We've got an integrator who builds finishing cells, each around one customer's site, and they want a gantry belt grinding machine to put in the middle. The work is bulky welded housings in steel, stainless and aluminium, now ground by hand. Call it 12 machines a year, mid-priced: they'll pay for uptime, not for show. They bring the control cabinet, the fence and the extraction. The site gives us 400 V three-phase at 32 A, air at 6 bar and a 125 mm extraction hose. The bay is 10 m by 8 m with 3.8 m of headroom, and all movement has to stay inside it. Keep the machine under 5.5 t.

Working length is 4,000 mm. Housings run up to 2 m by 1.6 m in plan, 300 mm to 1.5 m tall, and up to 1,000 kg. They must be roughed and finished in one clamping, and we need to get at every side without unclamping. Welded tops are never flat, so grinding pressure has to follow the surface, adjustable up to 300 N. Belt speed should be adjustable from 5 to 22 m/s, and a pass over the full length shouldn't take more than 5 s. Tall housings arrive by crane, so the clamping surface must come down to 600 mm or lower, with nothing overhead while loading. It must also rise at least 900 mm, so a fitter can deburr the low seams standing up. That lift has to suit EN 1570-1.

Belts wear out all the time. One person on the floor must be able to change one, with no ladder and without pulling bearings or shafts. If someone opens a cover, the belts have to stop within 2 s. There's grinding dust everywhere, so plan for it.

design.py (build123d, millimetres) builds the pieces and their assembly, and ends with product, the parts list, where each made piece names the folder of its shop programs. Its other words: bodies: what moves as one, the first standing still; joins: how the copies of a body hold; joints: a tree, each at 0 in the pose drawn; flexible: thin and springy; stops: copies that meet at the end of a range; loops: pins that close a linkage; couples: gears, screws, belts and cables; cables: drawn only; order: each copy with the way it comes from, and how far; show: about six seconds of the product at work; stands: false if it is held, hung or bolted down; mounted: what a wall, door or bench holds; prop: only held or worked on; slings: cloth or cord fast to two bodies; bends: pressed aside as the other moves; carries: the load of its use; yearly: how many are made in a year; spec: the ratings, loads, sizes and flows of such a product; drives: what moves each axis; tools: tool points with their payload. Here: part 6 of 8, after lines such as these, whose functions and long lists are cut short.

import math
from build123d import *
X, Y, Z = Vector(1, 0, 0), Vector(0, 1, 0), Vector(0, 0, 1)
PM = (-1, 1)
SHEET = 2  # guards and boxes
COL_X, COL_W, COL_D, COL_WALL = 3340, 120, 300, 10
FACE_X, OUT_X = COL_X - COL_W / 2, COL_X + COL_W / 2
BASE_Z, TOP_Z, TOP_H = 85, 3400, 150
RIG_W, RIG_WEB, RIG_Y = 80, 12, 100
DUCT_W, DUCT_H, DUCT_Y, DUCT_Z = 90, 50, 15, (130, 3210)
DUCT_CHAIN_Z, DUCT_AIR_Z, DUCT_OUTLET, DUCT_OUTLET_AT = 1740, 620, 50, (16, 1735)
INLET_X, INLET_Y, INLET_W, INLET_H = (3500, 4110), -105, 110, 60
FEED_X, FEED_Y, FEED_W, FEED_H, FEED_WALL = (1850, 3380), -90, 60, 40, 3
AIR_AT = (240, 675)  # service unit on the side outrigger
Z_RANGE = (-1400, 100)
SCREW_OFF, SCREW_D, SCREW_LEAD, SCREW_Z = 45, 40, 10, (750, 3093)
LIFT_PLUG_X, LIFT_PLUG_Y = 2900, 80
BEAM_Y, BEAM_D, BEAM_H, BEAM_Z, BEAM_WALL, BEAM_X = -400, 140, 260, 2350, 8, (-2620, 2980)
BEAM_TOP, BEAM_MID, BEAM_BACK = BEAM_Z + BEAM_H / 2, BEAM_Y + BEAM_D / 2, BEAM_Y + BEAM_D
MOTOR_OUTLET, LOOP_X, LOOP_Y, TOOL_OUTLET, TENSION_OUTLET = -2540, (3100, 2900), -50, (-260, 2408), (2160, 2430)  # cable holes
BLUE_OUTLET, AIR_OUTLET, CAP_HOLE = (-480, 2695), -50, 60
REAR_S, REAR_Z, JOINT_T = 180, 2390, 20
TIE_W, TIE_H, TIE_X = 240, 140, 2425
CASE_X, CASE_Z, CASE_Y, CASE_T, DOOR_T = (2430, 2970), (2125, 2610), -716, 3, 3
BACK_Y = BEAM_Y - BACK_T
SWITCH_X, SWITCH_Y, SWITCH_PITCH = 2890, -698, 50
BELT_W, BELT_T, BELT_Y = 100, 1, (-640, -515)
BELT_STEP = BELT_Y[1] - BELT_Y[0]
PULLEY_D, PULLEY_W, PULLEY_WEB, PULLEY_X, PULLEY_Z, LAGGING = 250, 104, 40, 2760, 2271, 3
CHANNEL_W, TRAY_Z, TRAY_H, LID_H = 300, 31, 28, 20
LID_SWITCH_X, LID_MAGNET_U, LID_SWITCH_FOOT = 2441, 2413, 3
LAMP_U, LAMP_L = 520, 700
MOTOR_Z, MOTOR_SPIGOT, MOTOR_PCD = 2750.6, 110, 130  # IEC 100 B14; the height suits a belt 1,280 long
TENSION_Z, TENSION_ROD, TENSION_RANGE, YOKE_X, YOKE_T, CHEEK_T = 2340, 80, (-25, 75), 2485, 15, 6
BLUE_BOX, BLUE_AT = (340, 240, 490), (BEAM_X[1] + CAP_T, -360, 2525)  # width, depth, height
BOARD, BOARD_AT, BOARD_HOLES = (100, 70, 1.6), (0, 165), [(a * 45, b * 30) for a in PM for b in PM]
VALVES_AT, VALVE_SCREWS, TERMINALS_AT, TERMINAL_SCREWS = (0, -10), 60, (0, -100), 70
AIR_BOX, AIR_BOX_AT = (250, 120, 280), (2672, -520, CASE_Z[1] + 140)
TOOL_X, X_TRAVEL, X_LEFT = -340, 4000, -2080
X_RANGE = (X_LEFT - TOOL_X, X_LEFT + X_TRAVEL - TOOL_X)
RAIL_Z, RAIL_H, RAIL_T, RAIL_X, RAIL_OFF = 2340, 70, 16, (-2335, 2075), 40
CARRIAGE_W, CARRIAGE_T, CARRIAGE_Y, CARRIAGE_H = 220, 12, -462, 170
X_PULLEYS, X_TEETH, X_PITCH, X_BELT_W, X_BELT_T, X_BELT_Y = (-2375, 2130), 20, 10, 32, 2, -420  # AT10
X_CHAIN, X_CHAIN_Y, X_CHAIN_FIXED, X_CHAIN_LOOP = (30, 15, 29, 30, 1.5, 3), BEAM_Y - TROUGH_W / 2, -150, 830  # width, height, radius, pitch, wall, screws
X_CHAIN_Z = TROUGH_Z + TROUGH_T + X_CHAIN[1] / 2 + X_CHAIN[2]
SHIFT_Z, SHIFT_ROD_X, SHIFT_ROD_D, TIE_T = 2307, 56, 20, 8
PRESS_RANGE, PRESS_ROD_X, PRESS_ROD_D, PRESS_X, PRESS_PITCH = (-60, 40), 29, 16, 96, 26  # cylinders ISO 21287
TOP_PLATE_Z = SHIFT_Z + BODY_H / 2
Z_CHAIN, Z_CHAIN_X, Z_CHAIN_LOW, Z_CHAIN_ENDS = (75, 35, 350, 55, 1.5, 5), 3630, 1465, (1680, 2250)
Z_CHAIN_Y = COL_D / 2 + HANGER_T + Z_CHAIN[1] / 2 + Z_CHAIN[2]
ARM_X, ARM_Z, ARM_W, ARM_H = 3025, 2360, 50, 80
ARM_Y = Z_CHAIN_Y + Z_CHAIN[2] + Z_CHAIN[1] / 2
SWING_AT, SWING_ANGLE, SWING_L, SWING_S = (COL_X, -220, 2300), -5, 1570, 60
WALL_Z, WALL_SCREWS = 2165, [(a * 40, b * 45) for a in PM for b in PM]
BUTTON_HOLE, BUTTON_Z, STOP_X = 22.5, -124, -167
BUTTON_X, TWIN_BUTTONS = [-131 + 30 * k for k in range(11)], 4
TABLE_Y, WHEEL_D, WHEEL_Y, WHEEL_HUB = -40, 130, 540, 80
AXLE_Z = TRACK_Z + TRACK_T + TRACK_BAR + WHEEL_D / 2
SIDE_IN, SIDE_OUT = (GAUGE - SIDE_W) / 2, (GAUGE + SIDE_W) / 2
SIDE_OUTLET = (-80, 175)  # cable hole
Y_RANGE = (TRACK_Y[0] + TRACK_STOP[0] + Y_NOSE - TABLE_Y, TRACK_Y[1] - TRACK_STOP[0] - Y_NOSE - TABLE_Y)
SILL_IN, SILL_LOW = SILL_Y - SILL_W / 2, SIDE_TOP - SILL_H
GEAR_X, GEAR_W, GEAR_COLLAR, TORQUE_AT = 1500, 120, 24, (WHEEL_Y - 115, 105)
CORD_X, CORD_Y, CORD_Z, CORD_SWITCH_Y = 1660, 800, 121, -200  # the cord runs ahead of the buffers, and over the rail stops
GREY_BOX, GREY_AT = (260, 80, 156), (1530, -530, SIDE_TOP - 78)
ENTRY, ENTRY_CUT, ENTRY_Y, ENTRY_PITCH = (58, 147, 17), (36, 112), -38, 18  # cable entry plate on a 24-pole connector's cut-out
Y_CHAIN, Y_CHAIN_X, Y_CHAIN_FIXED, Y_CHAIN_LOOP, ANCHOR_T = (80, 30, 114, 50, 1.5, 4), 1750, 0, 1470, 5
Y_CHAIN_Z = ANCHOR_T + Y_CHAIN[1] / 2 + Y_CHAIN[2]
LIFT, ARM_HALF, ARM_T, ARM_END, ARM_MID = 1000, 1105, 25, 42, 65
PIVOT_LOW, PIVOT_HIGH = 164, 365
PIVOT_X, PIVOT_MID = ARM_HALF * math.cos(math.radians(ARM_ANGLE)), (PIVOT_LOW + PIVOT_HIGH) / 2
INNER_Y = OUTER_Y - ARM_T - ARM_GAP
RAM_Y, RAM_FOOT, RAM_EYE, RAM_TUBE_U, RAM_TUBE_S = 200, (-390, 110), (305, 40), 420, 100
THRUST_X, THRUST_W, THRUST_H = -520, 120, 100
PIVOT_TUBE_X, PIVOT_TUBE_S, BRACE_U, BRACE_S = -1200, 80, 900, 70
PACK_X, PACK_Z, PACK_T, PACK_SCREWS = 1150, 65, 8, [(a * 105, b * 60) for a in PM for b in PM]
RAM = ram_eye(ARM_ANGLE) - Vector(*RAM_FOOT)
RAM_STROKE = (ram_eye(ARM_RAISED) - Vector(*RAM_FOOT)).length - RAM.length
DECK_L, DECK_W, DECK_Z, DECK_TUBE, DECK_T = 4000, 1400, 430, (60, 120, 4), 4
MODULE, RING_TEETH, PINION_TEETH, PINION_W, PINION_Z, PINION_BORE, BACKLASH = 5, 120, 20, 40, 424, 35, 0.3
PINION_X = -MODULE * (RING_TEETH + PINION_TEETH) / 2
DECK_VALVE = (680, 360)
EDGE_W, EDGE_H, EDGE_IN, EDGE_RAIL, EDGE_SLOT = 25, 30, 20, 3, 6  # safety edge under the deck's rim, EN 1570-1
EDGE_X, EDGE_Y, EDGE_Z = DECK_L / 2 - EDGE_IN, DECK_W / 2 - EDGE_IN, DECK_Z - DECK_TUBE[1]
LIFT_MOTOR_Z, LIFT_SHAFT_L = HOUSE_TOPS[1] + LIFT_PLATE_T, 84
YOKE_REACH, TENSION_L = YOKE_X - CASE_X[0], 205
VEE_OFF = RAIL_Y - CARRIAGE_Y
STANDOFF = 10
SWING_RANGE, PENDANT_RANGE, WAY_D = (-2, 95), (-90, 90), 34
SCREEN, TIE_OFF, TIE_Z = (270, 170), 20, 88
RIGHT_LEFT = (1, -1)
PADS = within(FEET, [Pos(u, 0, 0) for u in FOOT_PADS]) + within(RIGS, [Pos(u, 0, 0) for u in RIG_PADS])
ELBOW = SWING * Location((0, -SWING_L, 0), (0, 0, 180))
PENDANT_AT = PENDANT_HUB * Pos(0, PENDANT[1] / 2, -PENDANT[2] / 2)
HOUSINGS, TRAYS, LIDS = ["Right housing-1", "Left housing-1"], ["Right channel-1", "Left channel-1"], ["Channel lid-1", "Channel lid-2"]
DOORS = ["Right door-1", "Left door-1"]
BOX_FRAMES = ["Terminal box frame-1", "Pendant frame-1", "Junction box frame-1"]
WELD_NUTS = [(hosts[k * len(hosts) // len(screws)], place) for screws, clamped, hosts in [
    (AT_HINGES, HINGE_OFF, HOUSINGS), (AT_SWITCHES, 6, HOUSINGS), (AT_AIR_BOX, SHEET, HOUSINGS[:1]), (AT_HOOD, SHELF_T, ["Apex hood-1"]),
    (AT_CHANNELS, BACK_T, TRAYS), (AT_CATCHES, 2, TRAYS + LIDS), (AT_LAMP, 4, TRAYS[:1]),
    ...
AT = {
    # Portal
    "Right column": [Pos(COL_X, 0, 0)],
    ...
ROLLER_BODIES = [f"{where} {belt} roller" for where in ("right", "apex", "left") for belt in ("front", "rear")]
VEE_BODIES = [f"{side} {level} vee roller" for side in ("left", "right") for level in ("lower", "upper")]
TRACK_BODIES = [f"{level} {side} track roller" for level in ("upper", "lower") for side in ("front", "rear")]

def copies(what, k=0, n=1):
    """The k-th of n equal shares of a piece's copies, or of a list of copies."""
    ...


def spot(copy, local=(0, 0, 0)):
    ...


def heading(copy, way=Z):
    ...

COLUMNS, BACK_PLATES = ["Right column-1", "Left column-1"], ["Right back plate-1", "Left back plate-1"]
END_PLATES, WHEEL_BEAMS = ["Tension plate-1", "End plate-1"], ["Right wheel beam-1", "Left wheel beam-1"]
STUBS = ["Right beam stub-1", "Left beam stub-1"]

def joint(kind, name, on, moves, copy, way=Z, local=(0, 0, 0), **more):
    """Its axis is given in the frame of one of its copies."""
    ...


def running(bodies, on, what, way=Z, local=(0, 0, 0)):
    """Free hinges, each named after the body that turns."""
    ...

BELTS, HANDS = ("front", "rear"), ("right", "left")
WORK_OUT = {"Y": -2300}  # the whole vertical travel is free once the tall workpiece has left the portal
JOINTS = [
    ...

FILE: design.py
    joint("slide", "X", "belt unit", "carriage", "Carriage-1", X, (0, VEE_OFF, 0), range=X_RANGE),
    *running(["carriage pulley", "carriage idler"], ["belt unit"] * 2, ["Carriage pulley-1", "Idler pulley-1"]),
    *running(VEE_BODIES, ["carriage"] * 4, "Vee roller", local=(0, 0, VEE_OFF)),
    joint("slide", "shift", "carriage", "tool body", "Tool body-1", Y, range=(0, BELT_STEP)),
    joint("slide", "press", "tool body", "tool head", "Tool body-1", range=PRESS_RANGE, after=WORK_OUT),
    joint("hinge", "contact roller", "tool head", "contact roller", "Contact hub-1"),

    joint("hinge", "swing arm", "frame", "swing arm", "Wall joint-1", local=(0, 0, -80), range=SWING_RANGE, holds_by=["Wall joint-1", "Wall swivel-1"]),
    joint("hinge", "pendant", "swing arm", "pendant", "Coupling flange-1", local=(0, 0, 35), range=PENDANT_RANGE, holds_by=["Pendant coupling-1", "Coupling flange-1"]),
    joint("slide", "Y", "frame", "trolley", "Flanged wheel-1", -Y, range=Y_RANGE, lifts_off=True),
    *running(["front axle", "rear axle"], ["trolley"] * 2, ["Axle bearing-1", "Axle bearing-3"]),
    joint("hinge", "inner arms", "trolley", "inner arms", "Inner arm-1", -Y, (-ARM_HALF, 0, 0)),
    joint("hinge", "outer arms", "inner arms", "outer arms", "Outer arm-1", Y),
    joint("hinge", "deck", "outer arms", "deck", "Outer arm-1", -Y, (-ARM_HALF, 0, 0)),
    *running(TRACK_BODIES, ["inner arms"] * 2 + ["outer arms"] * 2, "Track roller"),
    *running([f"{side} ram" for side in BELTS], ["trolley"] * 2, "Ram barrel", -Y),
    joint("slide", "table lift", "front ram", "front ram rod", "Ram barrel-1", local=(0, 0, 400), range=(0, round(RAM_STROKE)), after=WORK_OUT),
    joint("slide", "rear ram rod", "rear ram", "rear ram rod", "Ram barrel-2", local=(0, 0, 400)),
    joint("hinge", "C", "deck", "turntable", "Slewing ring base-1"),
    joint("hinge", "pinion", "deck", "pinion", "Pinion-1"),
]
STOPS = [{"joint": name, "at": at, "between": list(pair)} for name, ends, *pairs in [
    ("Z", Z_RANGE, ("Lift block-1", "Lift buffer-1"), ("Lift block-2", "Lift buffer-2")),
    ("X", X_RANGE, ("Carriage-1", "Carriage buffer-1"), ("Carriage-1", "Carriage buffer-2")),
    ("Y", Y_RANGE, ("Trolley buffer-1", "Rail stop-1"), ("Trolley buffer-2", "Rail stop-2")),
    ("shift", (0, BELT_STEP), ("Tool body-1", "Shift tie-1"), ("Shift slider-1", "Shift cylinder-1")),
    ("press", PRESS_RANGE, ("Tool bridge-1", "Cylinder plate-1"), ("Roller fork-1", "Tool body-1")),
    ("table lift", (0,), ("Deck joist-2", "Deck rest-1")),
] for at, pair in zip(ends, pairs)]
LOOPS = [
    {"type": "slot", "between": ["deck", TRACK_BODIES[0]], "at": spot("Track roller-1"), "axis": [0, 1, 0], "along": [1, 0, 0]},
    {"type": "slot", "between": ["trolley", TRACK_BODIES[2]], "at": spot("Track roller-3"), "axis": [0, 1, 0], "along": [1, 0, 0]},
    *[{"between": [f"{side} ram rod", "inner arms"], "at": spot(f"Ram rod-{k}", (0, 0, RAM.length)), "axis": [0, 1, 0]} for k, side in enumerate(BELTS, 1)],
]
COUPLES = [
    *[{"follows": f"{side} screw", "drive": "Z", "ratio": -360 / SCREW_LEAD, "between": [f"Ball screw-{k}", f"Ball nut-{k}"], "unit": True} for k, side in enumerate(HANDS, 1)],
    {"follows": "belt motor", "drive": "belts", "between": ["Motor pulley-1", "Spindle pulley-1"], "belt": "Drive belt-1"},
    *[{"follows": body, "drive": "belts", "between": [wheel, f"Pulley lagging-{k % 2 + 1}"], "belt": f"Abrasive belt-{k % 2 + 1}"}
      for k, (body, wheel) in enumerate(zip([*ROLLER_BODIES, "front tension pulley", "rear tension pulley"], copies("Guide roller") + copies("Tension pulley")))],
    {"follows": "carriage pulley", "drive": "X", "between": ["Carriage pulley-1", "Belt clamp-1"], "belt": "Carriage belt-1"},
    {"follows": "carriage idler", "drive": "carriage pulley", "between": ["Idler pulley-1", "Carriage pulley-1"], "belt": "Carriage belt-1"},
    *[{"follows": f"{side} axle", "drive": "Y", "between": [f"Flanged wheel-{k}", f"Rail bar-{k}"], "friction": True} for k, side in enumerate(BELTS, 1)],
    {"follows": "pinion", "drive": "C", "ratio": -RING_TEETH / PINION_TEETH, "between": ["Pinion-1", "Slewing ring gear-1"]},
]

# ---------------------------------------------------------------- order of assembly: ways are in each piece's own frame


def fit(what, travel, way=Z, k=0, n=1):
    """The copies of one share, with one step for each way that they come from."""
    ways = {}
    for copy in copies(what, k, n):
        ways.setdefault(tuple(heading(copy, way)), []).append(copy)
    return [{"put": names, "from": list(way), "travel": travel} for way, names in ways.items()]


def singly(what, travel, way=Z, k=0, n=1):
    """The same for copies that touch each other."""
    return [step for copy in copies(what, k, n) for step in fit([copy], travel, way)]


def unit(parts, travel, way=Z, k=0, n=1):
    """The parts of a bought unit go in together."""
    return [{"put": list(each), "from": heading(each[0], way), "travel": travel} for each in zip(*(copies(part, k, n) for part in parts))]


def bearings(name, travel, k=0, n=1):
    return unit((f"{name} outer ring", f"{name} inner ring"), travel, Z, k, n)


def wound(what):
    return [{"put": [copy], "in_place": "wound"} for copy in copies(what)]


def aside(label, steps, *moves):
    """Built on the bench, then brought in by these moves, which are in the machine's frame and listed from its place outward."""
    way = {"path": [list(move) for move in moves]} if len(moves) > 1 else {"from": [round(c, 5) for c in moves[0].normalized()], "travel": round(moves[0].length)}
    return [*(step for step in steps if "group" in step), {"group": label, "steps": [step for step in steps if "group" not in step]}, {"put": [f"@{label}"], **way}]


def with_nuts(host):
    """A sheet piece, and the nuts that are welded to it on the bench."""
    return [*fit([host], 20), *fit([nut for nut, (on, _) in zip(copies("Weld nut"), WELD_NUTS) if on == host], 30)]


def each(count, build):
    return [step for k in range(count) for step in build(k)]


def rail_steps(k):
    return aside(f"{HANDS[k]} rail", [
        *singly("Rail base", 20, Z, k, 2), *singly("Rail bar", 20, Z, k, 2), *fit("Rail stop", 40, Z, k, 2), *([] if k else fit("Limit cam", 20, X)),
        *fit("Rail foot", 40, -Z, k, 2), *fit("Rail foot nut", 25, Z, k, 2)], Z * 100)


def support_steps(kind, k, first):
    """A foot or an outrigger, with its two levelling pads."""
    n, share = len(AT[f"{kind} web"]), (first + k, len(PADS) // 2)
    return aside(f"{kind.lower()} {k + 1}", [
        *fit(f"{kind} sole", 20, Z, k, n), *fit(f"{kind} web", 20, Z, k, n), *fit(f"{kind} strip", 40, Z, k, n), *fit(f"{kind} flange", 20, -X, k, n),
        *(fit("Foot cap", 20, X, k, n) if kind == "Foot" else []), *fit("Levelling pad", 20, -Z, *share),
        *fit("Levelling nut", 20, Z, *share), *fit("Levelling mount", 60, -Z, *share)], Vector(heading(f"{kind} web-{k + 1}", X)) * 100)


def column_steps(k):
    steps = [*aside(f"{HANDS[k]} column", [*fit([COLUMNS[k]], 20), *fit("Guide pad", 20, -X, k, 2)], Z * 20), *support_steps("Foot", k, 0)]
    steps += each(2, lambda side: fit(copies("Foot screw")[:12], 30, Z, 2 * k + side, 4))
    for rig in ((0, 2), (1,))[k]:
        steps += support_steps("Outrigger", rig, 2) + each(2, lambda side: fit(copies("Foot screw")[12:], 30, Z, 2 * rig + side, 6))
    return aside(f"{HANDS[k]} stand", steps, Z * 100)


def lift_screw_steps(k):
    foot, head = copies("Screw housing", k, 2)
    return aside(f"{HANDS[k]} lift screw", [
        *unit(("Ball screw", "Ball nut"), 20, Z, k, 2), *fit("Nut block", 900, Z, k, 2), *fit("Ball nut screw", 35, Z, k, 2),
        *aside(f"{HANDS[k]} fixed bearing", [*fit([head], 20), *bearings("Fixed bearing", 40, k, 2)], Z * 180), *fit("Bearing lock nut", 110, Z, k, 2),
        *bearings("Floating bearing", 30, k, 2), *fit([foot], 40, -Z)], X * (-150 * RIGHT_LEFT[k]))


def drive_pulley_steps(k):
    return [*fit([f"Spindle key-{k + 2}"], 15, X),
            *aside(f"{BELTS[k]} drive pulley", [*fit("Drive pulley", 20, Z, k, 2), *fit("Pulley lagging", 110, Z, k, 2)], -Y * 230)]


def guide_roller_steps(k):
    return aside(ROLLER_BODIES[k], [
        *fit("Guide roller", 20, Z, k, 6), *bearings("Roller bearing", 25, 2 * k, 12), *fit("Bearing spacer", 100, Z, k, 6), *bearings("Roller bearing", 25, 2 * k + 1, 12)], -Y * 250)


def fork_steps(k):
    out = Y * PM[k]
    pulley = [*fit("Tension pulley", 20, Z, k, 2), *bearings("Tension bearing", 60, 2 * k, 4), *fit("Tension axle", 140, Z * -PM[k], k, 2), *bearings("Tension bearing", 80, 2 * k + 1, 4),
              *fit("Tension spacer", 60, Z, k, 2)]
    return aside(f"{BELTS[k]} fork", [
        *fit("Tension yoke", 20, Z, k, 2), *fit("Pivot cheek", 20, -out, k, 2), *fit("Tension rod", 20, Z, k, 2), *fit("Tension rod screw", 35, Z, k, 2),
        *aside(f"{BELTS[k]} tension pulley", pulley, out * 130), *aside(f"{BELTS[k]} tracking cheek", [*fit("Tracking cheek", 20, Z, k, 2), *fit("Tracking lug", 20, out, k, 2)], out * 30),
        *fit("Fork screw", 25, Z, 1 + k, 3), *fit("Tracking nut", 30, X, k, 2), *fit("Tracking screw", 60, Z, k, 2)], X * 200)


def door_steps(k):
    return aside(f"{HANDS[k]} door", [
        *with_nuts(DOORS[k]), *fit("Wear strip", 20, Y, k, 2), *fit("Wear strip screw", 15, Z, k, 2), *fit("Door actuator", 20, Z, k, 2), *fit("Actuator screw", 15, Z, k, 2),
        *unit(("Latch case", "Latch handle"), 25, Z, k, 2), *fit("Latch nut", 20, Z, k, 2), *fit("Latch tongue", 10, -Z, k, 2)], X * (10 * RIGHT_LEFT[k]), -Y * 100)


def channel_lid_steps(k):
    return aside(f"{HANDS[k]} lid", [
        *with_nuts(LIDS[k]), *fit("Lid tab", 40, Z, k, 2), *fit("Lid handle", 20, Z, k, 2), *lid_steps(6 + k),
        *fit("Lid actuator", 20, Z, k, 2), *fit("Lid screw", 15, Z, 10 + k, 16)], Vector(heading(LIDS[k])) * -30)


def lid_steps(k):
    return fit("Lid screw", 15, Z, k, 8)


def frame_steps(k):
    return aside(BOX_FRAMES[k][:-2].lower(), with_nuts(BOX_FRAMES[k]), Vector(heading(BOX_FRAMES[k], -Y)) * 250)


def arms_steps(k, *steps):
    rollers = unit(("Track roller stud", "Track roller"), 60, Z, k, 2)
    return [*steps, *fit("Arm bush", 35, Z, k, 2), *rollers, *fit("Track roller nut", 35, Z, k, 2)]


def ram_steps(k):
    return aside(f"{BELTS[k]} ram", [*unit(("Ram barrel", "Ram rod"), 20, Z, k, 2), *fit(copies("Eye bearing")[k::2], 35)], Vector(heading(f"Ram barrel-{k + 1}", -X)) * 150)


TROLLEY = [
    *fit("Right wheel beam", 20), *fit("Sill", 200), *fit("Cross channel", 60), *fit("Left wheel beam", 20, Y),
    *fit("Pivot tube", 200), *fit("Thrust tube", 200), *fit("Keel plate", 200), *fit("Ram foot lug", 200), *fit("Pack plate", 200), *fit("Roller channel", 50, Z, 1, 2), *fit("Axle boss", 20),
    *fit("Wheel beam cap", 20, Y), *fit("Torque block", 20, X), *fit("Cord arm", 20, X), *fit("Cord bracket", 20, X), *fit("Deck rest", 20),
    *fit("Axle bush", 35), *fit("Wheel beam grommet", 15), *fit("Trolley buffer", 15), *fit("Cord eye", 15), *fit("Cord switch", 20), *fit("Cord switch screw", 55),
    *fit("Flanged wheel", 160, -X), *fit("Plain wheel", 160, -X),
    *fit(["Idle axle-1", "Driven axle-1"], 3100), *fit("Wheel pin", 90), *unit(("Axle bearing", "Axle bearing ring"), 200), 
    *fit("Axle bearing nut", 70, -X), *fit("Axle bearing screw", 40), *fit(copies("Axle grub screw")[:4], 15),
    *unit(("Trolley gear motor", "Trolley gear shaft"), 160, X), *unit(("Axle encoder", "Encoder hub"), 60), *fit("Torque screw", 35), *fit("Gear pin", 60),
    *fit(["Axle grub screw-5"], 15), *fit("Limit switch", 20), *fit("Switch screw", 55, Z, 2, 3), *fit("Prop pin", 110),
    *fit("Power pack", 200), *fit("Pack screw", 20),
    *aside("chain shelf", [
        *fit("Chain shelf", 20), *aside("junction box", [*with_nuts("Junction box-1"), *frame_steps(2), *fit(["Terminal strip-2"], 130), *fit("Terminal screw", 15, Z, 1, 2),
                                                        *fit("Entry plate", 20), *fit("Entry plate screw", 30)], -Z * 20),
        *fit("Junction box screw", 20), {"put": ["Earth screw-3"], "path": [[0, 0, -40], [100, 0, 0]]},
        *aside("junction box lid", [*with_nuts("Junction box lid-1"), *fit("Junction box gasket", 20, Y), *fit(["Earth screw-4"], 15)], X * 30), *lid_steps(3)], Z * 200), *fit("Shelf screw", 20),
]
INNER_ARMS = arms_steps(0, *fit("Ram tube", 20), *fit("Ram eye lug", 20, -X), *fit(["Inner arm-1"], 20, -Y), *fit(["Inner arm-2"], 20, Y), *fit("Arm boss", 20))
OUTER_ARMS = arms_steps(1, *fit(["Outer arm-1"], 20), *fit("Arm brace", 20, Y), *fit(["Outer arm-2"], 20, Y), *fit("Middle bush", 35))
DECK = [
    *fit(["Deck rail-1"], 20), *fit("Deck end", 130), *fit("Deck joist", 80), *fit(["Deck rail-2"], 20, -Y), *fit("Deck track", 80), *fit("Roller channel", 50, Z, 0, 2), *fit("Deck lug", 120),
    *fit("Ring plate", 40), *fit("Deck sheet", 20),
    *unit(("Turntable gear motor", "Turntable gear shaft"), 80, -Z), *fit("Turntable motor screw", 30),
]
TABLE_STEPS = [
    *each(2, rail_steps), *aside("trolley", TROLLEY, Z * 200),
    *each(2, ram_steps), *fit("Pivot pin", 90, Z, 2, 4),
    *aside("scissors", [*aside("outer arms", OUTER_ARMS, Z * 20), *aside("inner arms", INNER_ARMS, Vector(heading("Inner arm-1", X)) * 2300),
                        *fit("Middle pin", 100), *fit("Boss grub screw", 50), *fit(copies("Circlip")[8:], 15)], X * 55, Z * 300),
    *fit("Pivot pin", 90, Z, 0, 4), *fit("Keeper screw", 60, Z, 0, 4), *fit("Pivot pin", 90, Z, 3, 4), *fit("Keeper screw", 25, Z, 1, 2), *aside("deck", DECK, -X * 55, Z * 200),
    *[{"put": [copy], "path": [[0, s * 90, 0], [0, 0, -100], [0, s * 300, 0]]} for name in ("Pivot pin", "Keeper screw") for copy, s in zip(copies(name, 1, 4), PM)],
    *fit(copies("Circlip")[:8], 15),
    *fit("Side safety edge", 35, -Z), *fit("End safety edge", 35, -Z), *fit(copies("Guard screw")[8:], 40), *fit("End strip", 20, X), *fit("End strip screw", 25),
    *fit("Bar spacer", 20), *fit("End bar", 20), *fit("End bar screw", 65), *fit("End pin", 45), *fit("Deck valve", 20), *fit("Deck valve screw", 15),
    *unit(("Slewing ring base", "Slewing ring gear"), 80), *fit("Ring screw", 65), *fit("Pinion", 60), *fit(["Shaft washer-2"], 20), *fit(["Shaft end screw, thread lock-2"], 30),
    *fit("Platter", 40), *fit("Platter screw", 55),
    *aside("table feed", [*fit("Chain anchor", 20), *fit("Table chain", 20, Y), *fit("Table chain screw", 40, Z, 0, 2)], X * 150), *fit("Table chain screw", 40, Z, 1, 2),
    *aside("feed duct", [*fit("Feed duct", 20), *fit("Floor lug", 20, Y, 0, 2), *fit("Duct bush", 20, X), *fit(["Earth screw-6"], 15)], Z * 50),
]
PORTAL_STEPS = [
    *each(2, column_steps),
    *fit("Lift rail", 20, -X), *fit("Lift rail screw", 50), *fit(copies("Lift block")[::2], 550), *fit(copies("Lift block")[1::2], 230), *fit("Lift buffer", 45), *fit("Lift buffer screw", 60),
    *fit("Housing shim", 20, -X), *each(2, lift_screw_steps), *fit("Housing bolt", 105), *fit("Bearing cover", 110), *unit(("Lift gear motor", "Lift gear shaft"), 90), *fit("Lift motor screw", 50),
    *fit(copies("Axle washer")[3:], 20), *fit(copies("Axle end screw, thread lock")[3:], 40),
    *fit("Saddle", 20, -X), *fit("Block screw", 35), *fit("Nut block screw", 40),
    *aside("top beam", [*fit(["Top beam-1"], 20), *fit(["Top beam-2"], 20, X), *fit("Top beam grommet", 15)], Z * 100),
    *fit(copies("Corner plate")[::2], 20, -Y), *fit(copies("Corner plate")[1::2], 20, Y), *fit("Corner screw", 30),
    *fit("Column duct", 20, X), *fit("Duct screw", 65), *fit("Duct grommet", 10), *fit(["Earth screw-1"], 15),
    *fit("Chain bracket", 20, Y), *fit("Bracket screw", 20), *fit("Air service unit", 20, -Y), *fit("Service unit screw", 20),
    *aside("inlet duct", [*fit("Inlet duct", 20), *fit("Floor lug", 20, Y, 1, 2)], -Y * 100), *fit(["Earth screw-5"], 15), *fit("Earth nut", 15), *fit("Machine connector", 50, X), *fit("Connector screw", 15),
]
BELT_BEAM = [
    *fit("Belt beam", 20), *fit("Beam tie", 20, Y), *fit(STUBS, 20), *fit("Beam flange", 20, X), *fit("Beam cap", 20, X), *fit("Rail spacer", 20, -Y),
    *fit(BACK_PLATES, 20, -Y), *fit("Motor plate", 20, Y), *fit("Beam roof", 20), *fit("Top bar", 20), *fit(END_PLATES, 20, -Y),
    *fit("Apex post", 20), *fit("Apex shelf", 20), *fit("Apex plate", 20, Y), *fit("Channel arm", 20, -Y),
    *fit("Chain arm", 20, Y), *fit("Chain jib", 20, X), *fit("Chain hanger", 20, Y), *fit(copies("Beam grommet")[:5], 15),
    {"put": ["Beam grommet-6"], "path": [[0, -20, 0], [-800, 0, 0]]}, {"put": ["Arm grommet-1"], "path": [[-12, 0, 0], [0, 60, 0]]}, *fit(["Arm grommet-2"], 15),
    *fit("Tie grommet", 370), *fit("Stub grommet", 190), *fit("Hand hole plug", 15),
]
CARRIAGE_STEPS = [
    *unit(("Carriage gear motor", "Carriage gear shaft"), 330, -Z), *fit("Carriage motor screw", 20), *unit(("Idler stud", "Idler pulley"), 30), *fit("Idler nut", 20),
    *fit("Vee rail", 20, -Y), *fit("Vee rail screw", 35), *fit("Chain glide", 20, -Y), *fit(copies("Trough screw")[6:], 50),
    *aside("carriage", [*fit("Carriage", 20), *unit(("Vee roller stud", "Vee roller"), 30), *fit("Vee roller nut", 15), *fit("Shift rod", 20, -Z),
                        *fit("Clamp spacer", 20, Y), *fit("Belt clamp", 20, Y), *fit("Clamp screw", 55)],
           X * (RAIL_X[1] + CARRIAGE_W / 2 + 10 - TOOL_X), -Z * 300),
    *fit("Carriage buffer", 25), *fit("Carriage buffer screw", 55), *fit("Carriage pulley", 45), *fit(["Pulley grub screw-3"], 30), *wound("Carriage belt"),
    *aside("tool chain", [*fit("Chain trough", 20), *fit("Tool chain", 40, Y), *fit("Chain post", 60, -Y), *fit("Tool chain screw", 22)], -Y * 100),
    *fit(copies("Trough screw")[:6], 50), *fit("Chain post screw", 15),
    *aside("tool", [
        *fit("Tool body", 20), *fit("Shift bush", 30), *fit("Press bush", 35), *unit(("Shift cylinder", "Shift slider"), 240), *fit("Slider grub screw", 30),
        *fit("Cylinder plate", 20), *unit(("Press cylinder", "Press piston"), 90, -Z), *fit("Cylinder plate screw", 25), *fit("Press rod", 200),
        *aside("tool bridge", [*fit("Tool bridge", 20), *fit("Hand lever", 20, -X), *fit("Lever knob", 25)], Z * 20), *fit("Bridge screw", 30), *fit("Piston screw", 25),
        *fit("Roller fork", 20, -Z), *fit("Fork screw", 25, Z, 0, 3),
        *aside("contact roller", [*fit("Contact hub", 20), *fit("Contact tyre", 85), *bearings("Contact bearing", 15, 0, 2), *fit("Contact axle", 95), *bearings("Contact bearing", 15, 1, 2),
                                  *fit("Contact spacer", 10)], -Z * 80),
        *fit("Contact axle screw", 20)], -Y * 220),
    *fit("Shift tie", 25, -Y), *fit("Shift tie screw", 30), *fit("Shift cylinder nut", 15),
]
BELT_STEPS = [
    *unit((["Spindle bearing-2"], ["Spindle bearing ring-2"]), 200, -X), *fit("Spindle bearing screw", 35, Z, 1, 2),
    *unit((["Spindle bearing-1"], ["Spindle bearing ring-1"]), 50), *fit("Spindle bearing screw", 35, Z, 0, 2),
    *fit("Spindle", 280), *fit("Spindle grub screw", 15), *drive_pulley_steps(1), *fit("Pulley spacer", 130), *drive_pulley_steps(0),
    *fit(["Shaft washer-1"], 20), *fit(["Shaft end screw, thread lock-1"], 30), *fit(["Spindle key-1"], 15, X), *fit("Spindle pulley", 45),
    *fit("Motor ring", 20, -Z), *unit(("Belt motor", "Belt motor shaft"), 70, -Z), *fit("Motor washer", 10), *fit("Belt motor screw", 40), *fit("Motor pulley", 45), *fit(copies("Pulley grub screw")[:2], 60), *wound("Drive belt"),
    *fit("Roller axle", 20), *fit("Roller axle bolt", 45),
    *each(3, lambda k: guide_roller_steps(2 * k + 1)), *fit("Roller spacer", 130), *each(3, lambda k: guide_roller_steps(2 * k)), *fit(copies("Axle washer")[:3], 20), *fit(copies("Axle end screw, thread lock")[:3], 30),
    *aside("drive guard", [*fit("Drive guard", 20), *fit(["Guard end-1"], 20, -Z), *fit(["Guard end-2"], 20)], Y * 70), *fit("Guard screw", 15, Z, 0, 7),
    *fit("Guard standoff", 15), *fit("Spindle guard", 300, -X), *fit("Guard screw", 15, Z, 1, 7),
    *unit(("Tension cylinder", "Tension piston"), 90, -Z), *fit("Tension cylinder screw", 25), *fit("Ball bush", 80), *fit("Ball bush screw", 20), *each(2, fork_steps), *fit("Piston nut", 15),
    *aside("apex hood", [*with_nuts("Apex hood-1"), *fit("Apex face", 20, -Y)], -Y * 320), *fit("Hood screw", 20),
    *aside("right channel", [*with_nuts(TRAYS[0]), *fit("Work lamp", 20), *fit("Lamp screw", 15)], -Y * 320),
    *aside("left channel", with_nuts(TRAYS[1]), -Y * 320), *fit("Channel screw", 30),
    *wound("Abrasive belt"), *each(2, channel_lid_steps), *fit("Lid catch", 20), *fit("Catch screw", 15),
]
GUARD_STEPS = [
    *aside("right housing", [*with_nuts(HOUSINGS[0]), *fit("Right housing floor", 20, -X), *fit("Dust spout", 40, Z, 0, 2),
                             *aside("air box", [*with_nuts("Air box-1"), *fit("Box grommet", 10)], Z * 20), *fit("Air box screw", 15)], -Y * 330),
    *aside("left housing", [*with_nuts(HOUSINGS[1]), *fit("Left housing floor", 20, X), *fit("Dust spout", 40, Z, 1, 2)], -Y * 330), *fit("Housing screw", 15),
    *aside("air box lid", [*fit("Air box lid", 20), *fit("Pressure gauge", 50), *fit("Tension regulator", 50), *fit("Tension valve", 50), *fit("Air part nut", 50)], -Y * 130), *lid_steps(1),
    *each(2, door_steps), *unit(("Hinge leaf", "Door leaf"), 30, X - Y), *fit("Hinge screw", 20), *fit("Door screw", 20), *fit("Door switch", 20), *fit(copies("Switch screw")[:4], 20),
    *fit("Lid switch", 20), *lid_steps(4),
    *fit("Lower pleated cover", 150, -X), *fit("Upper pleated cover", 150, -X), *fit("Pleat screw", 15), *fit("Saddle pleat screw", 15), *fit("Saddle cover", 50, -Y), *fit("Saddle cover screw", 15),
    *aside("terminal box", [*with_nuts("Terminal box-1"), *frame_steps(0), *fit("Box membrane", 10), *fit("Board standoff", 15), *fit("Standoff nut", 10), *fit("Valve board", 240), *fit("Board screw", 10), *fit("Valve bank", 240), *fit("Valve bank screw", 15),
                            *fit(["Terminal strip-1"], 240), *fit("Terminal screw", 15, Z, 0, 2)], X * 250),
    *fit("Terminal box screw", 15), *fit(["Earth screw-2"], 15), *fit("Cap grommet", 20),
    *aside("terminal box lid", [*fit("Terminal box lid", 20), *fit("Terminal box gasket", 20, Y)], X * 20, -Y * 400), *lid_steps(0), *fit("Lift chain", 100), *fit("Lift chain screw", 50),
]
PENDANT_STEPS = [
    *unit(("Wall joint", "Wall swivel"), 30, -Y), *fit("Wall joint screw", 25), *fit("Swing arm", 45), *fit("Arm elbow", 45, Y), *fit("Drop tube", 45),
    *unit(("Pendant coupling", "Coupling flange"), 45), *fit("Arm screw", 15),
    *aside("pendant case", [*with_nuts("Pendant case-1"), *fit("Pendant doubler", 400, X), *frame_steps(1), *fit("Pendant grommet", 15),
                            *fit("Cable tie", 130, -Y), *fit("Bow handle", 20, -Z), *fit("Bow screw", 60)], -Z * 30), *fit("Coupling screw", 20),
    *aside("pendant front", [*fit("Pendant front", 20), *fit("Pendant gasket", 20, Y), *unit(("Touch panel", "Touch screen"), 70), *fit("Panel screw", 70), *fit("Push button", 50), *fit("Twin button", 50), *fit("Emergency stop button", 50), *fit("Button nut", 50)],
           Vector(heading("Pendant front-1", -Y)) * 130), *lid_steps(2), *unit(("Hand unit strap", "Hand unit"), 60, -X),
]
ORDER = [*TABLE_STEPS, *PORTAL_STEPS, *fit("Beam shim", 20, -X), *aside("belt beam", BELT_BEAM, Y * 1000), *fit("Beam screw", 45),
         *CARRIAGE_STEPS, *BELT_STEPS, *GUARD_STEPS, *PENDANT_STEPS, *fit("Workpiece", 2000, -Y)]



def on(body, *corners):
    """Corners of a cable's way that one body carries: x, y, z, and the bend's radius where a chain sets it."""
    return [(body, Vector(*corner[:3]), corner[3] if len(corner) > 3 else 0) for corner in corners]


def beside(way, shift):
    """A way that runs parallel to another; shift is the offset at its start."""
    runs = [(b[1] - a[1]).normalized() for a, b in zip(way, way[1:])]
    shift, moved = Vector(*shift), []
    for (body, point, radius), before, after in zip(way, [runs[0], *runs], [*runs, runs[-1]]):
        lean = shift.dot(after) / (1 + before.dot(after)) if before != after else 0
        moved.append((body, point + shift - before * lean, radius and radius - lean))
        shift -= (before + after) * lean
    return moved


def cable(d, finish, *ways):
    """Straight runs with bends of a little over three diameters' radius."""
    way = [corner for part in ways for corner in part]
    runs = [b[1] - a[1] for a, b in zip(way, way[1:])]
    points = [(way[0][0], way[0][1], runs[0])]
    for (body, corner, radius), before, after in zip(way[1:], runs, runs[1:]):
        back = min((radius or 3.3 * d) * math.tan(math.radians(before.get_angle(after)) / 2), (corner - points[-1][1]).length, 0.6 * after.length)
        if (corner - points[-1][1]).length > back + 1:
            points.append((body, corner - before.normalized() * back, before))
        points.append((body, corner + after.normalized() * back, after))
    points.append((way[-1][0], way[-1][1], runs[-1]))
    return {"d": d, "finish": finish, "through": [[body, [round(c, 1) for c in at], [round(c, 3) for c in run.normalized()]] for body, at, run in points]}


POWER, SIGNAL, AIR, HOSE, EARTH = "#d2691e rubber", "#3c3c3c rubber", "#2f55d4 rubber", "black rubber", "#8cb42c rubber"
UNIT = "belt unit"
PLUG_X, DUCT_X, LANES = INLET_X[1] - 40, OUT_X + DUCT_H / 2, (DUCT_Y - 22, DUCT_Y + 23)
LEG_Y, BELLY_Z = (Z_CHAIN_Y - Z_CHAIN[2] + 1.5, Z_CHAIN_Y + Z_CHAIN[2] - 1.5), Z_CHAIN_LOW - Z_CHAIN[2] + 1.5
RISER = on("frame", (PLUG_X, -75, 30), (DUCT_X, -75, 30), (DUCT_X, LANES[1], 30), (DUCT_X, LANES[1], DUCT_AIR_Z + 100))
LIFT_LOOM = [*on("frame", (DUCT_X, LANES[1] - 4, DUCT_CHAIN_Z), (Z_CHAIN_X, LANES[1] - 4, DUCT_CHAIN_Z), (Z_CHAIN_X, LEG_Y[0], DUCT_CHAIN_Z), (Z_CHAIN_X, LEG_Y[0], BELLY_Z, Z_CHAIN[2] - 1.5),
                 (Z_CHAIN_X, LEG_Y[1], BELLY_Z, Z_CHAIN[2] - 1.5)),
             *on(UNIT, (Z_CHAIN_X, LEG_Y[1], Z_CHAIN_ENDS[1]), (Z_CHAIN_X, ARM_Y - ARM_W / 2, ARM_Z), (ARM_X, ARM_Y - ARM_W / 2, ARM_Z), (ARM_X, REAR_S / 2, ARM_Z))]
LOOM = [beside(RISER + LIFT_LOOM, (0, a * 6.2, b * 6.2)) for a in PM for b in PM]
SECOND_RISER = on("frame", (PLUG_X, -138, 42), (DUCT_X + 45, -138, 42), (DUCT_X, LANES[0], 42), (DUCT_X, LANES[0], DUCT_AIR_Z))
SECOND_LOOM = [beside(SECOND_RISER, shift) for shift in ((0, -6, -6), (0, 6, -6), (0, -3, 6), (0, 5, 6))]
BOX_X, BOX_Z = BLUE_AT[0] + SHEET, BLUE_AT[2]
STRIP_AT, BANK_AT = Vector(BOX_X + 43, BLUE_AT[1], BOX_Z + TERMINALS_AT[1]), Vector(BOX_X + 70, BLUE_AT[1], BOX_Z + VALVES_AT[1])
TENSION_REAR = CASE_X[0] - TENSION_L
TOOL_RUNS, SHIFT_PORT_Y = (X_CHAIN_Z - X_CHAIN[2], X_CHAIN_Z + X_CHAIN[2]), CARRIAGE_Y - CARRIAGE_T - 6
GREY_Y, SILL_LANE, ARM_LANE = TABLE_Y + GREY_AT[1], TABLE_Y - SILL_IN + 23, TABLE_Y - INNER_Y + 57
TABLE_RUNS, WINDOW_X = (Y_CHAIN_Z - Y_CHAIN[2], Y_CHAIN_Z + Y_CHAIN[2]), GREY_AT[0] - ENTRY_Y
PORTS = [(WINDOW_X + s * ENTRY_PITCH / 2, GREY_AT[2] + ENTRY_PITCH * (k - 2.5)) for s in PM for k in range(6)]  # of the entry plate, x and z
STRIP_X, HOLE_Y, HOLE_Z = GREY_AT[0] + SHEET + 43, TABLE_Y + SIDE_OUTLET[0], SIDE_OUTLET[1]
SERVICE_X, SERVICE_Y, SERVICE_Z = OUT_X + AIR_AT[0], RIG_Y - RIG_WEB / 2 - 30, BASE_Z + AIR_AT[1]


def from_box(start, out, y, z):
    """From a terminal or valve, through the beam's cap; y and z are the cable's place in that hole."""
    return on(UNIT, tuple(start), (BOX_X + out, start.Y, start.Z), (BOX_X + out, BEAM_MID + y, BEAM_Z + z), (BEAM_X[1] - 40, BEAM_MID + y, BEAM_Z + z))


def through_beam(y, z, end):
    """Along the beam, over the carriage's motor."""
    return on(UNIT, (TIE_X + 150, BEAM_MID + y, z), (end, BEAM_MID + y, z))


def to_tool(start, out, lane):
    x, y, (low, high) = TOOL_OUTLET[0] + lane, X_CHAIN_Y + lane, TOOL_RUNS
    return [*from_box(start, out, -18, -lane), *through_beam(-30, low - lane, x), *on(UNIT, (x, y, low), (X_CHAIN_LOOP + X_CHAIN[2], y, low, X_CHAIN[2]),
            (X_CHAIN_LOOP + X_CHAIN[2], y, high, X_CHAIN[2])), *on("carriage", (TOOL_X - 40, y, high))]


def from_outlet(k):
    """From the air box's rear to the terminal box; k tells the hoses apart."""
    y, z = BLUE_OUTLET
    return on(UNIT, (AIR_BOX_AT[0] + 8 * k, AIR_BOX_AT[1] - 30, z), (AIR_BOX_AT[0] + 8 * k, y - 8 * k, z), (BOX_X + 150 - 8 * k, y - 8 * k, z))


def from_strip(y, port, out=200):
    """From the junction box's terminals through a port of its entry plate, and straight on."""
    x, z = PORTS[port]
    level = GREY_AT[2] + (z - GREY_AT[2]) / 3
    return on("trolley", (STRIP_X, GREY_Y + y, level), (STRIP_X + 20, GREY_Y + y + 20, level), (STRIP_X + 20, GREY_Y + 65, z), (x, GREY_Y + 112, z), (x, GREY_Y + out, z))


def to_deck(lane):
    """Along the front sill, then up the scissors from pin to pin."""
    sill, arm, end = SILL_LANE + lane, ARM_LANE + lane, -PIVOT_X - 130 + lane
    return [*on("trolley", (SIDE_IN - 35 + lane, sill, 90), (THRUST_X + 300, sill, 90), (THRUST_X + 100, sill, 155), (end, sill, 155), (end, arm, PIVOT_LOW), (-PIVOT_X, arm, PIVOT_LOW)),
            *on("inner arms", (-PIVOT_X + 400, arm, PIVOT_LOW + 40), (40, arm, PIVOT_MID - 35)),
            *on("outer arms", (40, arm, PIVOT_MID + 40), (-560, arm, 350), (-BRACE_U + 70, arm, 400)), *on("deck", (-PIVOT_X - 20, arm, 400), (-PIVOT_X - 20, arm + 80, 408), (-800, arm + 80, 408))]


def pendant_point(x, y, z):
    return tuple((PENDANT_AT * Pos(x, y, z)).position)


TABLE_FEED = [*on("frame", (PLUG_X, FEED_Y - 15, 12), (FEED_X[1] + 60, FEED_Y, FEED_H / 2), (FEED_X[0] + 40, FEED_Y, FEED_H / 2), (Y_CHAIN_X, FEED_Y, TABLE_RUNS[0]),
                  (Y_CHAIN_X, Y_CHAIN_LOOP + Y_CHAIN[2], TABLE_RUNS[0], Y_CHAIN[2]), (Y_CHAIN_X, Y_CHAIN_LOOP + Y_CHAIN[2], TABLE_RUNS[1], Y_CHAIN[2])),
              *on("trolley", (Y_CHAIN_X, GREY_Y + 40, TABLE_RUNS[1]), (Y_CHAIN_X, GREY_Y + 40, 145), (Y_CHAIN_X, GREY_Y + 200, 145))]
CORD_CORNERS = [(a * (CORD_X + 3.5), TABLE_Y + b * (CORD_Y + 3.5), CORD_Z) for a, b in ((1, -1), (-1, -1), (-1, 1), (1, 1))]
CABLES = [
    # lift motors and pendant
    *[cable(11, POWER, SECOND_LOOM[k], on("frame", (DUCT_X + 6 * s, LANES[0] - 6, TOP_Z - 75), (OUT_X - 150, s * LIFT_PLUG_Y, TOP_Z - 75),
                                         (s * LIFT_PLUG_X, s * LIFT_PLUG_Y, TOP_Z - 75), (s * LIFT_PLUG_X, s * LIFT_PLUG_Y, LIFT_MOTOR_Z + 60))) for k, s in enumerate(RIGHT_LEFT)],
    cable(8, SIGNAL, SECOND_LOOM[2], on("frame", (DUCT_X, LANES[0], WALL_Z), (COL_X, LANES[0], WALL_Z), (COL_X, SWING_AT[1], WALL_Z)),
          on("swing arm", SWING_AT, tuple(ELBOW.position)), on("pendant", pendant_point(0, -60, 150), pendant_point(0, -TIE_OFF, 130), pendant_point(0, -TIE_OFF, 40), pendant_point(0, -60, 40))),
    # the stop button has a cable of its own to the safety relay
    cable(5, SIGNAL, SECOND_LOOM[3], on("frame", (DUCT_X, LANES[0] + 7, WALL_Z + 3), (COL_X + 7, LANES[0] + 7, WALL_Z + 3), (COL_X + 7, SWING_AT[1], WALL_Z + 3)),
          on("swing arm", tuple(Vector(SWING_AT) + X * 7), tuple(ELBOW.position + X * 7)),
          on("pendant", pendant_point(7, -58, 152), pendant_point(7, -TIE_OFF, 132), pendant_point(7, -TIE_OFF, 60), pendant_point(-30, -TIE_OFF + 10, 45), pendant_point(STOP_X, -30, 30), pendant_point(STOP_X, -30, BUTTON_Z), pendant_point(STOP_X, -78, BUTTON_Z))),
    *[cable(2, core, on("pendant", pendant_point(x / 2 + u, -60, -60), pendant_point(x / 2 + u, -40, -60), pendant_point(x + u, -40, BUTTON_Z), pendant_point(x + u, -78, BUTTON_Z)))
      for x in BUTTON_X for u, core in ((-4, "red rubber"), (4, "white rubber"))],  # 24 V out, and the signal back
    # through the lift chain: belt motor, carriage motor, control, air
    cable(12, POWER, LOOM[0], on(UNIT, (ARM_X, 0, ARM_Z), (TIE_X, 0, ARM_Z), (TIE_X, BEAM_MID + 20, ARM_Z), (TIE_X - 150, BEAM_MID + 20, 2440), (MOTOR_OUTLET + 8, BEAM_MID + 5, 2440),
                                 (MOTOR_OUTLET + 8, BEAM_MID + 5, MOTOR_Z + 110), (-PULLEY_X + 50, BEAM_MID, MOTOR_Z + 110))),
    cable(5, SIGNAL, RISER, LIFT_LOOM, on(UNIT, (ARM_X, 10, ARM_Z + 10), (TIE_X - 14, 10, ARM_Z + 14), (TIE_X - 14, BEAM_MID + 35, ARM_Z + 14), (TIE_X - 150, BEAM_MID + 35, 2440), (MOTOR_OUTLET - 4, BEAM_MID + 9, 2440),
                                           (MOTOR_OUTLET - 4, BEAM_MID + 9, MOTOR_Z + 90), (-PULLEY_X + 50, BEAM_MID - 25, MOTOR_Z + 90))),  # the belt motor's encoder
    cable(12, POWER, LOOM[1], on(UNIT, (ARM_X + 6, 20, ARM_Z - 14), (X_PULLEYS[1], 20, RAIL_Z), (X_PULLEYS[1], BEAM_Y + BEAM_WALL + 270, RAIL_Z))),
    cable(12, "black rubber", LOOM[2], on(UNIT, (ARM_X, 20, ARM_Z + 20), (LOOP_X[0], LOOP_Y, ARM_Z + 20), (LOOP_X[0], LOOP_Y, 2085, 150), (LOOP_X[1], BEAM_MID, 2085, 150), (LOOP_X[1], BEAM_MID, BEAM_Z - 18),
                                          (BOX_X + 110, BEAM_MID, BEAM_Z - 18), (BOX_X + 110, STRIP_AT.Y - 30, STRIP_AT.Z), (STRIP_AT.X, STRIP_AT.Y - 30, STRIP_AT.Z))),
    cable(10, AIR, on("frame", (SERVICE_X - 95, SERVICE_Y, SERVICE_Z), (SERVICE_X - 140, SERVICE_Y, SERVICE_Z), (SERVICE_X - 90, DUCT_Y + 28, DUCT_AIR_Z), (DUCT_X + 6, DUCT_Y + 28, DUCT_AIR_Z)), LOOM[3][3:],
          on(UNIT, (ARM_X - 6, -20, ARM_Z + 14), (TIE_X + 14, -20, ARM_Z + 14), (TIE_X + 14, BEAM_MID + 15, ARM_Z + 14)), from_box(BANK_AT + Y * 36, 190, 15, -5)[::-1]),
    cable(12, "white rubber", on("frame", (SERVICE_X + 62, SERVICE_Y, SERVICE_Z - 55), (SERVICE_X + 90, 0, 350, 700), (SERVICE_X + 400, -35, 60, 500), (SERVICE_X + 620, -35, 6))),
    cable(4, SIGNAL, on("frame", (PLUG_X, -75, 50), (DUCT_X + 14, -75, 50), (DUCT_X + 14, DUCT_Y + 28, 50), (DUCT_X + 14, DUCT_Y + 28, DUCT_AIR_Z + 9), (SERVICE_X - 130, DUCT_Y + 28, DUCT_AIR_Z + 9),
                        (SERVICE_X - 160, SERVICE_Y - 4, SERVICE_Z + 45), (SERVICE_X - 13, SERVICE_Y - 4, SERVICE_Z + 45))),  # the pressure switch
    # terminal box: board, valves, lamp and door switches
    cable(5, SIGNAL, on(UNIT, tuple(STRIP_AT - Y * 56), (BOX_X + 90, STRIP_AT.Y - 56, STRIP_AT.Z), (BOX_X + 90, STRIP_AT.Y - 100, BOX_Z), (BOX_X + 60, STRIP_AT.Y - 42, BOX_Z + BOARD_AT[1]),
                        (BOX_X + STANDOFF + BOARD[2], STRIP_AT.Y - 42, BOX_Z + BOARD_AT[1]))),
    cable(6, SIGNAL, on(UNIT, tuple(STRIP_AT - Y * 44), (BOX_X + 105, STRIP_AT.Y - 44, STRIP_AT.Z), (BOX_X + 105, STRIP_AT.Y - 100, BOX_Z), (BOX_X + 70, STRIP_AT.Y + 20, BOX_Z + BOARD_AT[1] + 28),
                        (BOX_X + STANDOFF + BOARD[2], STRIP_AT.Y + 20, BOX_Z + BOARD_AT[1] + 28))),
    cable(6, SIGNAL, on(UNIT, (BOX_X + STANDOFF + BOARD[2], BANK_AT.Y + 12, BOX_Z + BOARD_AT[1] - 26), (BOX_X + 52, BANK_AT.Y + 12, BOX_Z + BOARD_AT[1] - 26), (BOX_X + 52, BANK_AT.Y + 12, BANK_AT.Z + 40))),
    cable(5, SIGNAL, on(UNIT, tuple(STRIP_AT + Y * 28), (BOX_X + 95, STRIP_AT.Y + 28, STRIP_AT.Z), (BOX_X + 95, BANK_AT.Y + 28, BANK_AT.Z - 30), tuple(BANK_AT + Vector(0, 28, -30)))),  # set point of the tool's pressure
    cable(5, SIGNAL, on(UNIT, tuple(STRIP_AT + Y * 4), (BOX_X + 120, STRIP_AT.Y + 4, STRIP_AT.Z), (BOX_X + 120, BLUE_OUTLET[0], BLUE_OUTLET[1] - 10), (BEAM_X[1] - 25, BLUE_OUTLET[0], BLUE_OUTLET[1] - 10),
                        (BEAM_X[1] - 25, SWITCH_Y, CASE_Z[1] + 30), (SWITCH_X + 17, SWITCH_Y, CASE_Z[1] + 30))),
    cable(5, SIGNAL, from_box(STRIP_AT + Y * 12, 130, 0, 18), through_beam(-5, 2455, MOTOR_OUTLET - 8),
          on(UNIT, (MOTOR_OUTLET - 8, BEAM_MID - 5, CASE_Z[1] + 15), (MOTOR_OUTLET - 8, SWITCH_Y, CASE_Z[1] + 15), (17 - SWITCH_X, SWITCH_Y, CASE_Z[1] + 15))),
    cable(5, SIGNAL, from_box(STRIP_AT - Y * 8, 125, -8, 18), through_beam(-12, 2448, MOTOR_OUTLET + 2),
          on(UNIT, (MOTOR_OUTLET + 2, BEAM_MID - 12, MOTOR_Z + 100), (-PULLEY_X + 50, BEAM_MID - 45, MOTOR_Z + 100))),  # the belt motor's fan
    cable(5, SIGNAL, on(UNIT, tuple(STRIP_AT + Y * 20), (BOX_X + 105, STRIP_AT.Y + 20, STRIP_AT.Z), (BOX_X + 105, BLUE_OUTLET[0], BLUE_OUTLET[1] + 10), (BEAM_X[1] - 100, BLUE_OUTLET[0], BLUE_OUTLET[1] + 10),
                        (PULLEY_X, BEAM_Y + 8, BLUE_OUTLET[1]), (CASE_X[0], BEAM_Y + 8, CASE_Z[1] - 30), (LAMP_U + LAMP_L / 2 - 30, BEAM_Y + 8, spot("Work lamp-1", (LAMP_L / 2 - 30, 0, 18))[2]), spot("Work lamp-1", (LAMP_L / 2 - 30, -30, 18)))),
    *[cable(4, SIGNAL, on(UNIT, (s * (SWITCH_X - 17), SWITCH_Y + 8, CASE_Z[1] + 14), (s * (SWITCH_X - 90), SWITCH_Y + 8, CASE_Z[1] + 3), (s * (LID_SWITCH_X + 60), SWITCH_Y + 8, CASE_Z[1] + 3),
                          (s * (LID_SWITCH_X + 60), BACK_Y - CHANNEL_W / 2, CASE_Z[1] + 7), (s * (LID_SWITCH_X + 9), BACK_Y - CHANNEL_W / 2, CASE_Z[1] + 7))) for s in RIGHT_LEFT],  # lid switches, in series with the doors'
    # air to the tensioners and the tool
    cable(6, AIR, on(UNIT, spot("Tension valve-1", (0, 0, -42))), from_outlet(0), on(UNIT, (BOX_X + 150, BANK_AT.Y - 36, BANK_AT.Z + 20), tuple(BANK_AT + Vector(0, -36, 20)))),

    *[cable(6, AIR, on(UNIT, spot(f"Tension regulator-{k}", (0, 0, -42)), spot(f"Tension regulator-{k}", (0, 0, -62))), from_outlet(s), from_box(BANK_AT, 150 - 8 * s, 10 + 7 * s, 12)[2:],
            through_beam(-45, TENSION_OUTLET[1] + 5 * s, TENSION_OUTLET[0]), on(UNIT, (TENSION_OUTLET[0], y, TENSION_OUTLET[1] + 5 * s), (TENSION_OUTLET[0], y, TENSION_Z), (TENSION_REAR, y, TENSION_Z)))
      for k, s, y in zip((1, 2), PM, BELT_Y)],
    *[cable(4, AIR, on(UNIT, spot(start, (u, v, -42)), spot(start, (u, v, -deep)), spot(end, (0, -v, -deep)), spot(end, (0, -v, -42))))
      for k, s in zip((1, 2), PM) for start, u, v, deep, end in (("Tension valve-1", 4 * s, 6, 72 - 6 * s, f"Tension regulator-{k}"), (f"Tension regulator-{k}", 0, 6, 60, f"Pressure gauge-{k}"))],
    *[cable(6, HOSE, to_tool(BANK_AT - Y * y, out, lane), on("carriage", (TOOL_X - 160, X_CHAIN_Y + lane, TOOL_RUNS[1]), (TOOL_X - 160, CARRIAGE_Y - CARRIAGE_T, TOOL_RUNS[1])),
            on("tool body", (TOOL_X - 170, BELT_Y[0] + 12, z, 50), (TOOL_X - PRESS_X - 20, BELT_Y[0] + 12, z))) for y, out, lane, z in ((12, 165, 10, TOP_PLATE_Z - 25), (20, 185, 4, TOP_PLATE_Z - 125))],
    *[cable(4, HOSE, to_tool(BANK_AT + Y * y, out, lane), on("carriage", (TOOL_X - 60, X_CHAIN_Y + lane, TOOL_RUNS[1]), (TOOL_X - 60 + u, SHIFT_PORT_Y, TOOL_RUNS[1] - 10),
            (TOOL_X - 45 + u, SHIFT_PORT_Y, SHIFT_Z + 45 + u), (TOOL_X + u, SHIFT_PORT_Y, SHIFT_Z + 45 + u), (TOOL_X + u, SHIFT_PORT_Y, SHIFT_Z + 12))) for y, out, lane, u in ((12, 175, -10, 3), (20, 195, -5.5, -3))],
    cable(4, HOSE, on("tool body", *[(TOOL_X + s * PRESS_X, BELT_Y[0] - y, TOP_PLATE_Z - 8) for s, y in ((-1, 20), (-1, 45), (1, 45), (1, 20))])),
    cable(4, HOSE, on("tool body", *[(TOOL_X + s * (PRESS_X + 10), BELT_Y[0] - y, TOP_PLATE_Z - z) for s in PM for y, z in ((20, 125), (51, 125), (51, 8))[::-s]])),
    # position sensors of the cylinders
    *[cable(4, SIGNAL, from_box(STRIP_AT + Y * (36 + 4 * s), 140, 4 + 4 * s, 2), through_beam(-45, TENSION_OUTLET[1] + 2 * s, TENSION_OUTLET[0] + 9 * s),
            on(UNIT, (TENSION_OUTLET[0] + 9 * s, y + 20, TENSION_OUTLET[1]), (TENSION_OUTLET[0] + 9 * s, y + 20, TENSION_Z + 18), (TENSION_REAR, y + 20, TENSION_Z + 18))) for s, y in zip(PM, BELT_Y)],
    cable(4, SIGNAL, to_tool(STRIP_AT + Y * 52, 155, -1), on("carriage", (TOOL_X - 75, X_CHAIN_Y, TOOL_RUNS[1]), (TOOL_X - 75, CARRIAGE_Y - CARRIAGE_T - 8, TOOL_RUNS[1] - 10),
                                                            (TOOL_X - 60, CARRIAGE_Y - CARRIAGE_T - 5, SHIFT_Z + 30), (TOOL_X - 25, CARRIAGE_Y - CARRIAGE_T - 5, SHIFT_Z + 25), (TOOL_X - 8, CARRIAGE_Y - CARRIAGE_T - 5, SHIFT_Z + 9))),
    cable(4, SIGNAL, on("carriage", (TOOL_X - 40, X_CHAIN_Y, TOOL_RUNS[1]), (TOOL_X - 175, X_CHAIN_Y, TOOL_RUNS[1])),
          on("tool body", (TOOL_X - 182, BELT_Y[0] + 12, SHIFT_Z - 5, 50), (TOOL_X - PRESS_X - 20, BELT_Y[0] + 12, SHIFT_Z - 5))),
    # through the table chain: trolley motor, turntable motor, power pack, signals and air
    *[cable(d, finish, beside(TABLE_FEED, (0, lane, 0)), from_strip(-10 - 10 * k, 8 + k, 200 + lane)[::-1])
      for k, (d, finish, lane) in enumerate([(10, POWER, -19), (10, POWER, -8.5), (10, POWER, 2), (8, SIGNAL, 11.5)])],
    cable(5, SIGNAL, beside(TABLE_FEED, (0, -3, 8)), on("trolley", (GEAR_X + 200, TABLE_Y, 165), (GEAR_X + 110, TABLE_Y + 60, AXLE_Z + 62), (GEAR_X + 110, TABLE_Y + WHEEL_Y - 390, AXLE_Z + 62))),  # the trolley motor's encoder
    cable(8, AIR, on("frame", (SERVICE_X - 95, SERVICE_Y, SERVICE_Z - 8), (SERVICE_X - 150, SERVICE_Y, SERVICE_Z - 8), (SERVICE_X - 100, DUCT_Y + 28, DUCT_AIR_Z - 8), (DUCT_X, DUCT_Y + 28, DUCT_AIR_Z - 8),
                     (DUCT_X, DUCT_Y, 60), (DUCT_X + 20, FEED_Y + 20, FEED_H / 2)), beside(TABLE_FEED, (0, 20, 0))[1:],
          on("trolley", (Y_CHAIN_X - 20, HOLE_Y, HOLE_Z - 11), (SIDE_IN - 50, HOLE_Y, HOLE_Z - 11)), to_deck(-11),
          on("deck", (-620, ARM_LANE + 69, 402), (-620, TABLE_Y - 600, 402), (-560, TABLE_Y - 600, 355), (DECK_VALVE[0], TABLE_Y - 600, DECK_VALVE[1]), (DECK_VALVE[0], TABLE_Y - DECK_W / 2, DECK_VALVE[1]))),
    # from the junction box: trolley motor, pull cord switch, power pack, turntable motor, the rams' encoder, safety edges, limit switch and axle encoder
    cable(10, POWER, from_strip(0, 5), on("trolley", (GEAR_X + 72, TABLE_Y + WHEEL_Y - 390, AXLE_Z + 62))),
    cable(5, SIGNAL, from_strip(6, 7, 240), on("trolley", (CORD_X - 25, GREY_Y + 255, CORD_Z + 10), (CORD_X - 25, TABLE_Y + CORD_SWITCH_Y - 45, CORD_Z + 10))),
    cable(10, POWER, from_strip(12, 4), on("trolley", (WINDOW_X - 9, HOLE_Y + 7, HOLE_Z), (SIDE_IN - 40, HOLE_Y + 7, HOLE_Z), (PACK_X + 70, TABLE_Y - 20, HOLE_Z))),
    cable(10, POWER, from_strip(22, 3), on("trolley", (WINDOW_X - 24, HOLE_Y - 7, HOLE_Z), (SIDE_IN - 35, HOLE_Y - 7, HOLE_Z)), to_deck(0),
          on("deck", (-700, ARM_LANE + 80, 408), (-560, TABLE_Y + 280, 345), (PINION_X - 45, TABLE_Y + 280, 345))),
    cable(5, SIGNAL, from_strip(28, 2), on("trolley", (WINDOW_X - 40, HOLE_Y + 3.5, HOLE_Z + 10), (SIDE_IN - 25, HOLE_Y + 3.5, HOLE_Z + 10), (SIDE_IN - 25, TABLE_Y - 370, 80),
                        (PACK_X - 200, TABLE_Y - 370, 80), (PACK_X - 300, TABLE_Y - 40, PACK_Z + 20), (RAM_FOOT[0] + 130, TABLE_Y - 40, PACK_Z + 20)),
          on("front ram", spot("Ram barrel-1", (0, 130, 130)), spot("Ram barrel-1", (0, 47.5, 130)))),
    cable(5, SIGNAL, from_strip(33, 1), on("trolley", (WINDOW_X - 55, HOLE_Y - 3.5, HOLE_Z + 10), (SIDE_IN - 25, HOLE_Y - 3.5, HOLE_Z + 10)), to_deck(9),
          on("deck", (-700, ARM_LANE + 89, 406), (-700, TABLE_Y - 600, 406), (-700, TABLE_Y - 600, EDGE_Z - EDGE_H / 2), (-700, TABLE_Y - EDGE_Y + EDGE_W / 2, EDGE_Z - EDGE_H / 2))),
    *[cable(4, SIGNAL, on("deck", *[(a * (EDGE_X - u), TABLE_Y + b * (EDGE_Y - v), EDGE_Z - EDGE_H / 2) for u, v in ((60, EDGE_W / 2), (60, 60), (EDGE_W / 2, 60))])) for a in PM for b in PM],  # from edge to edge
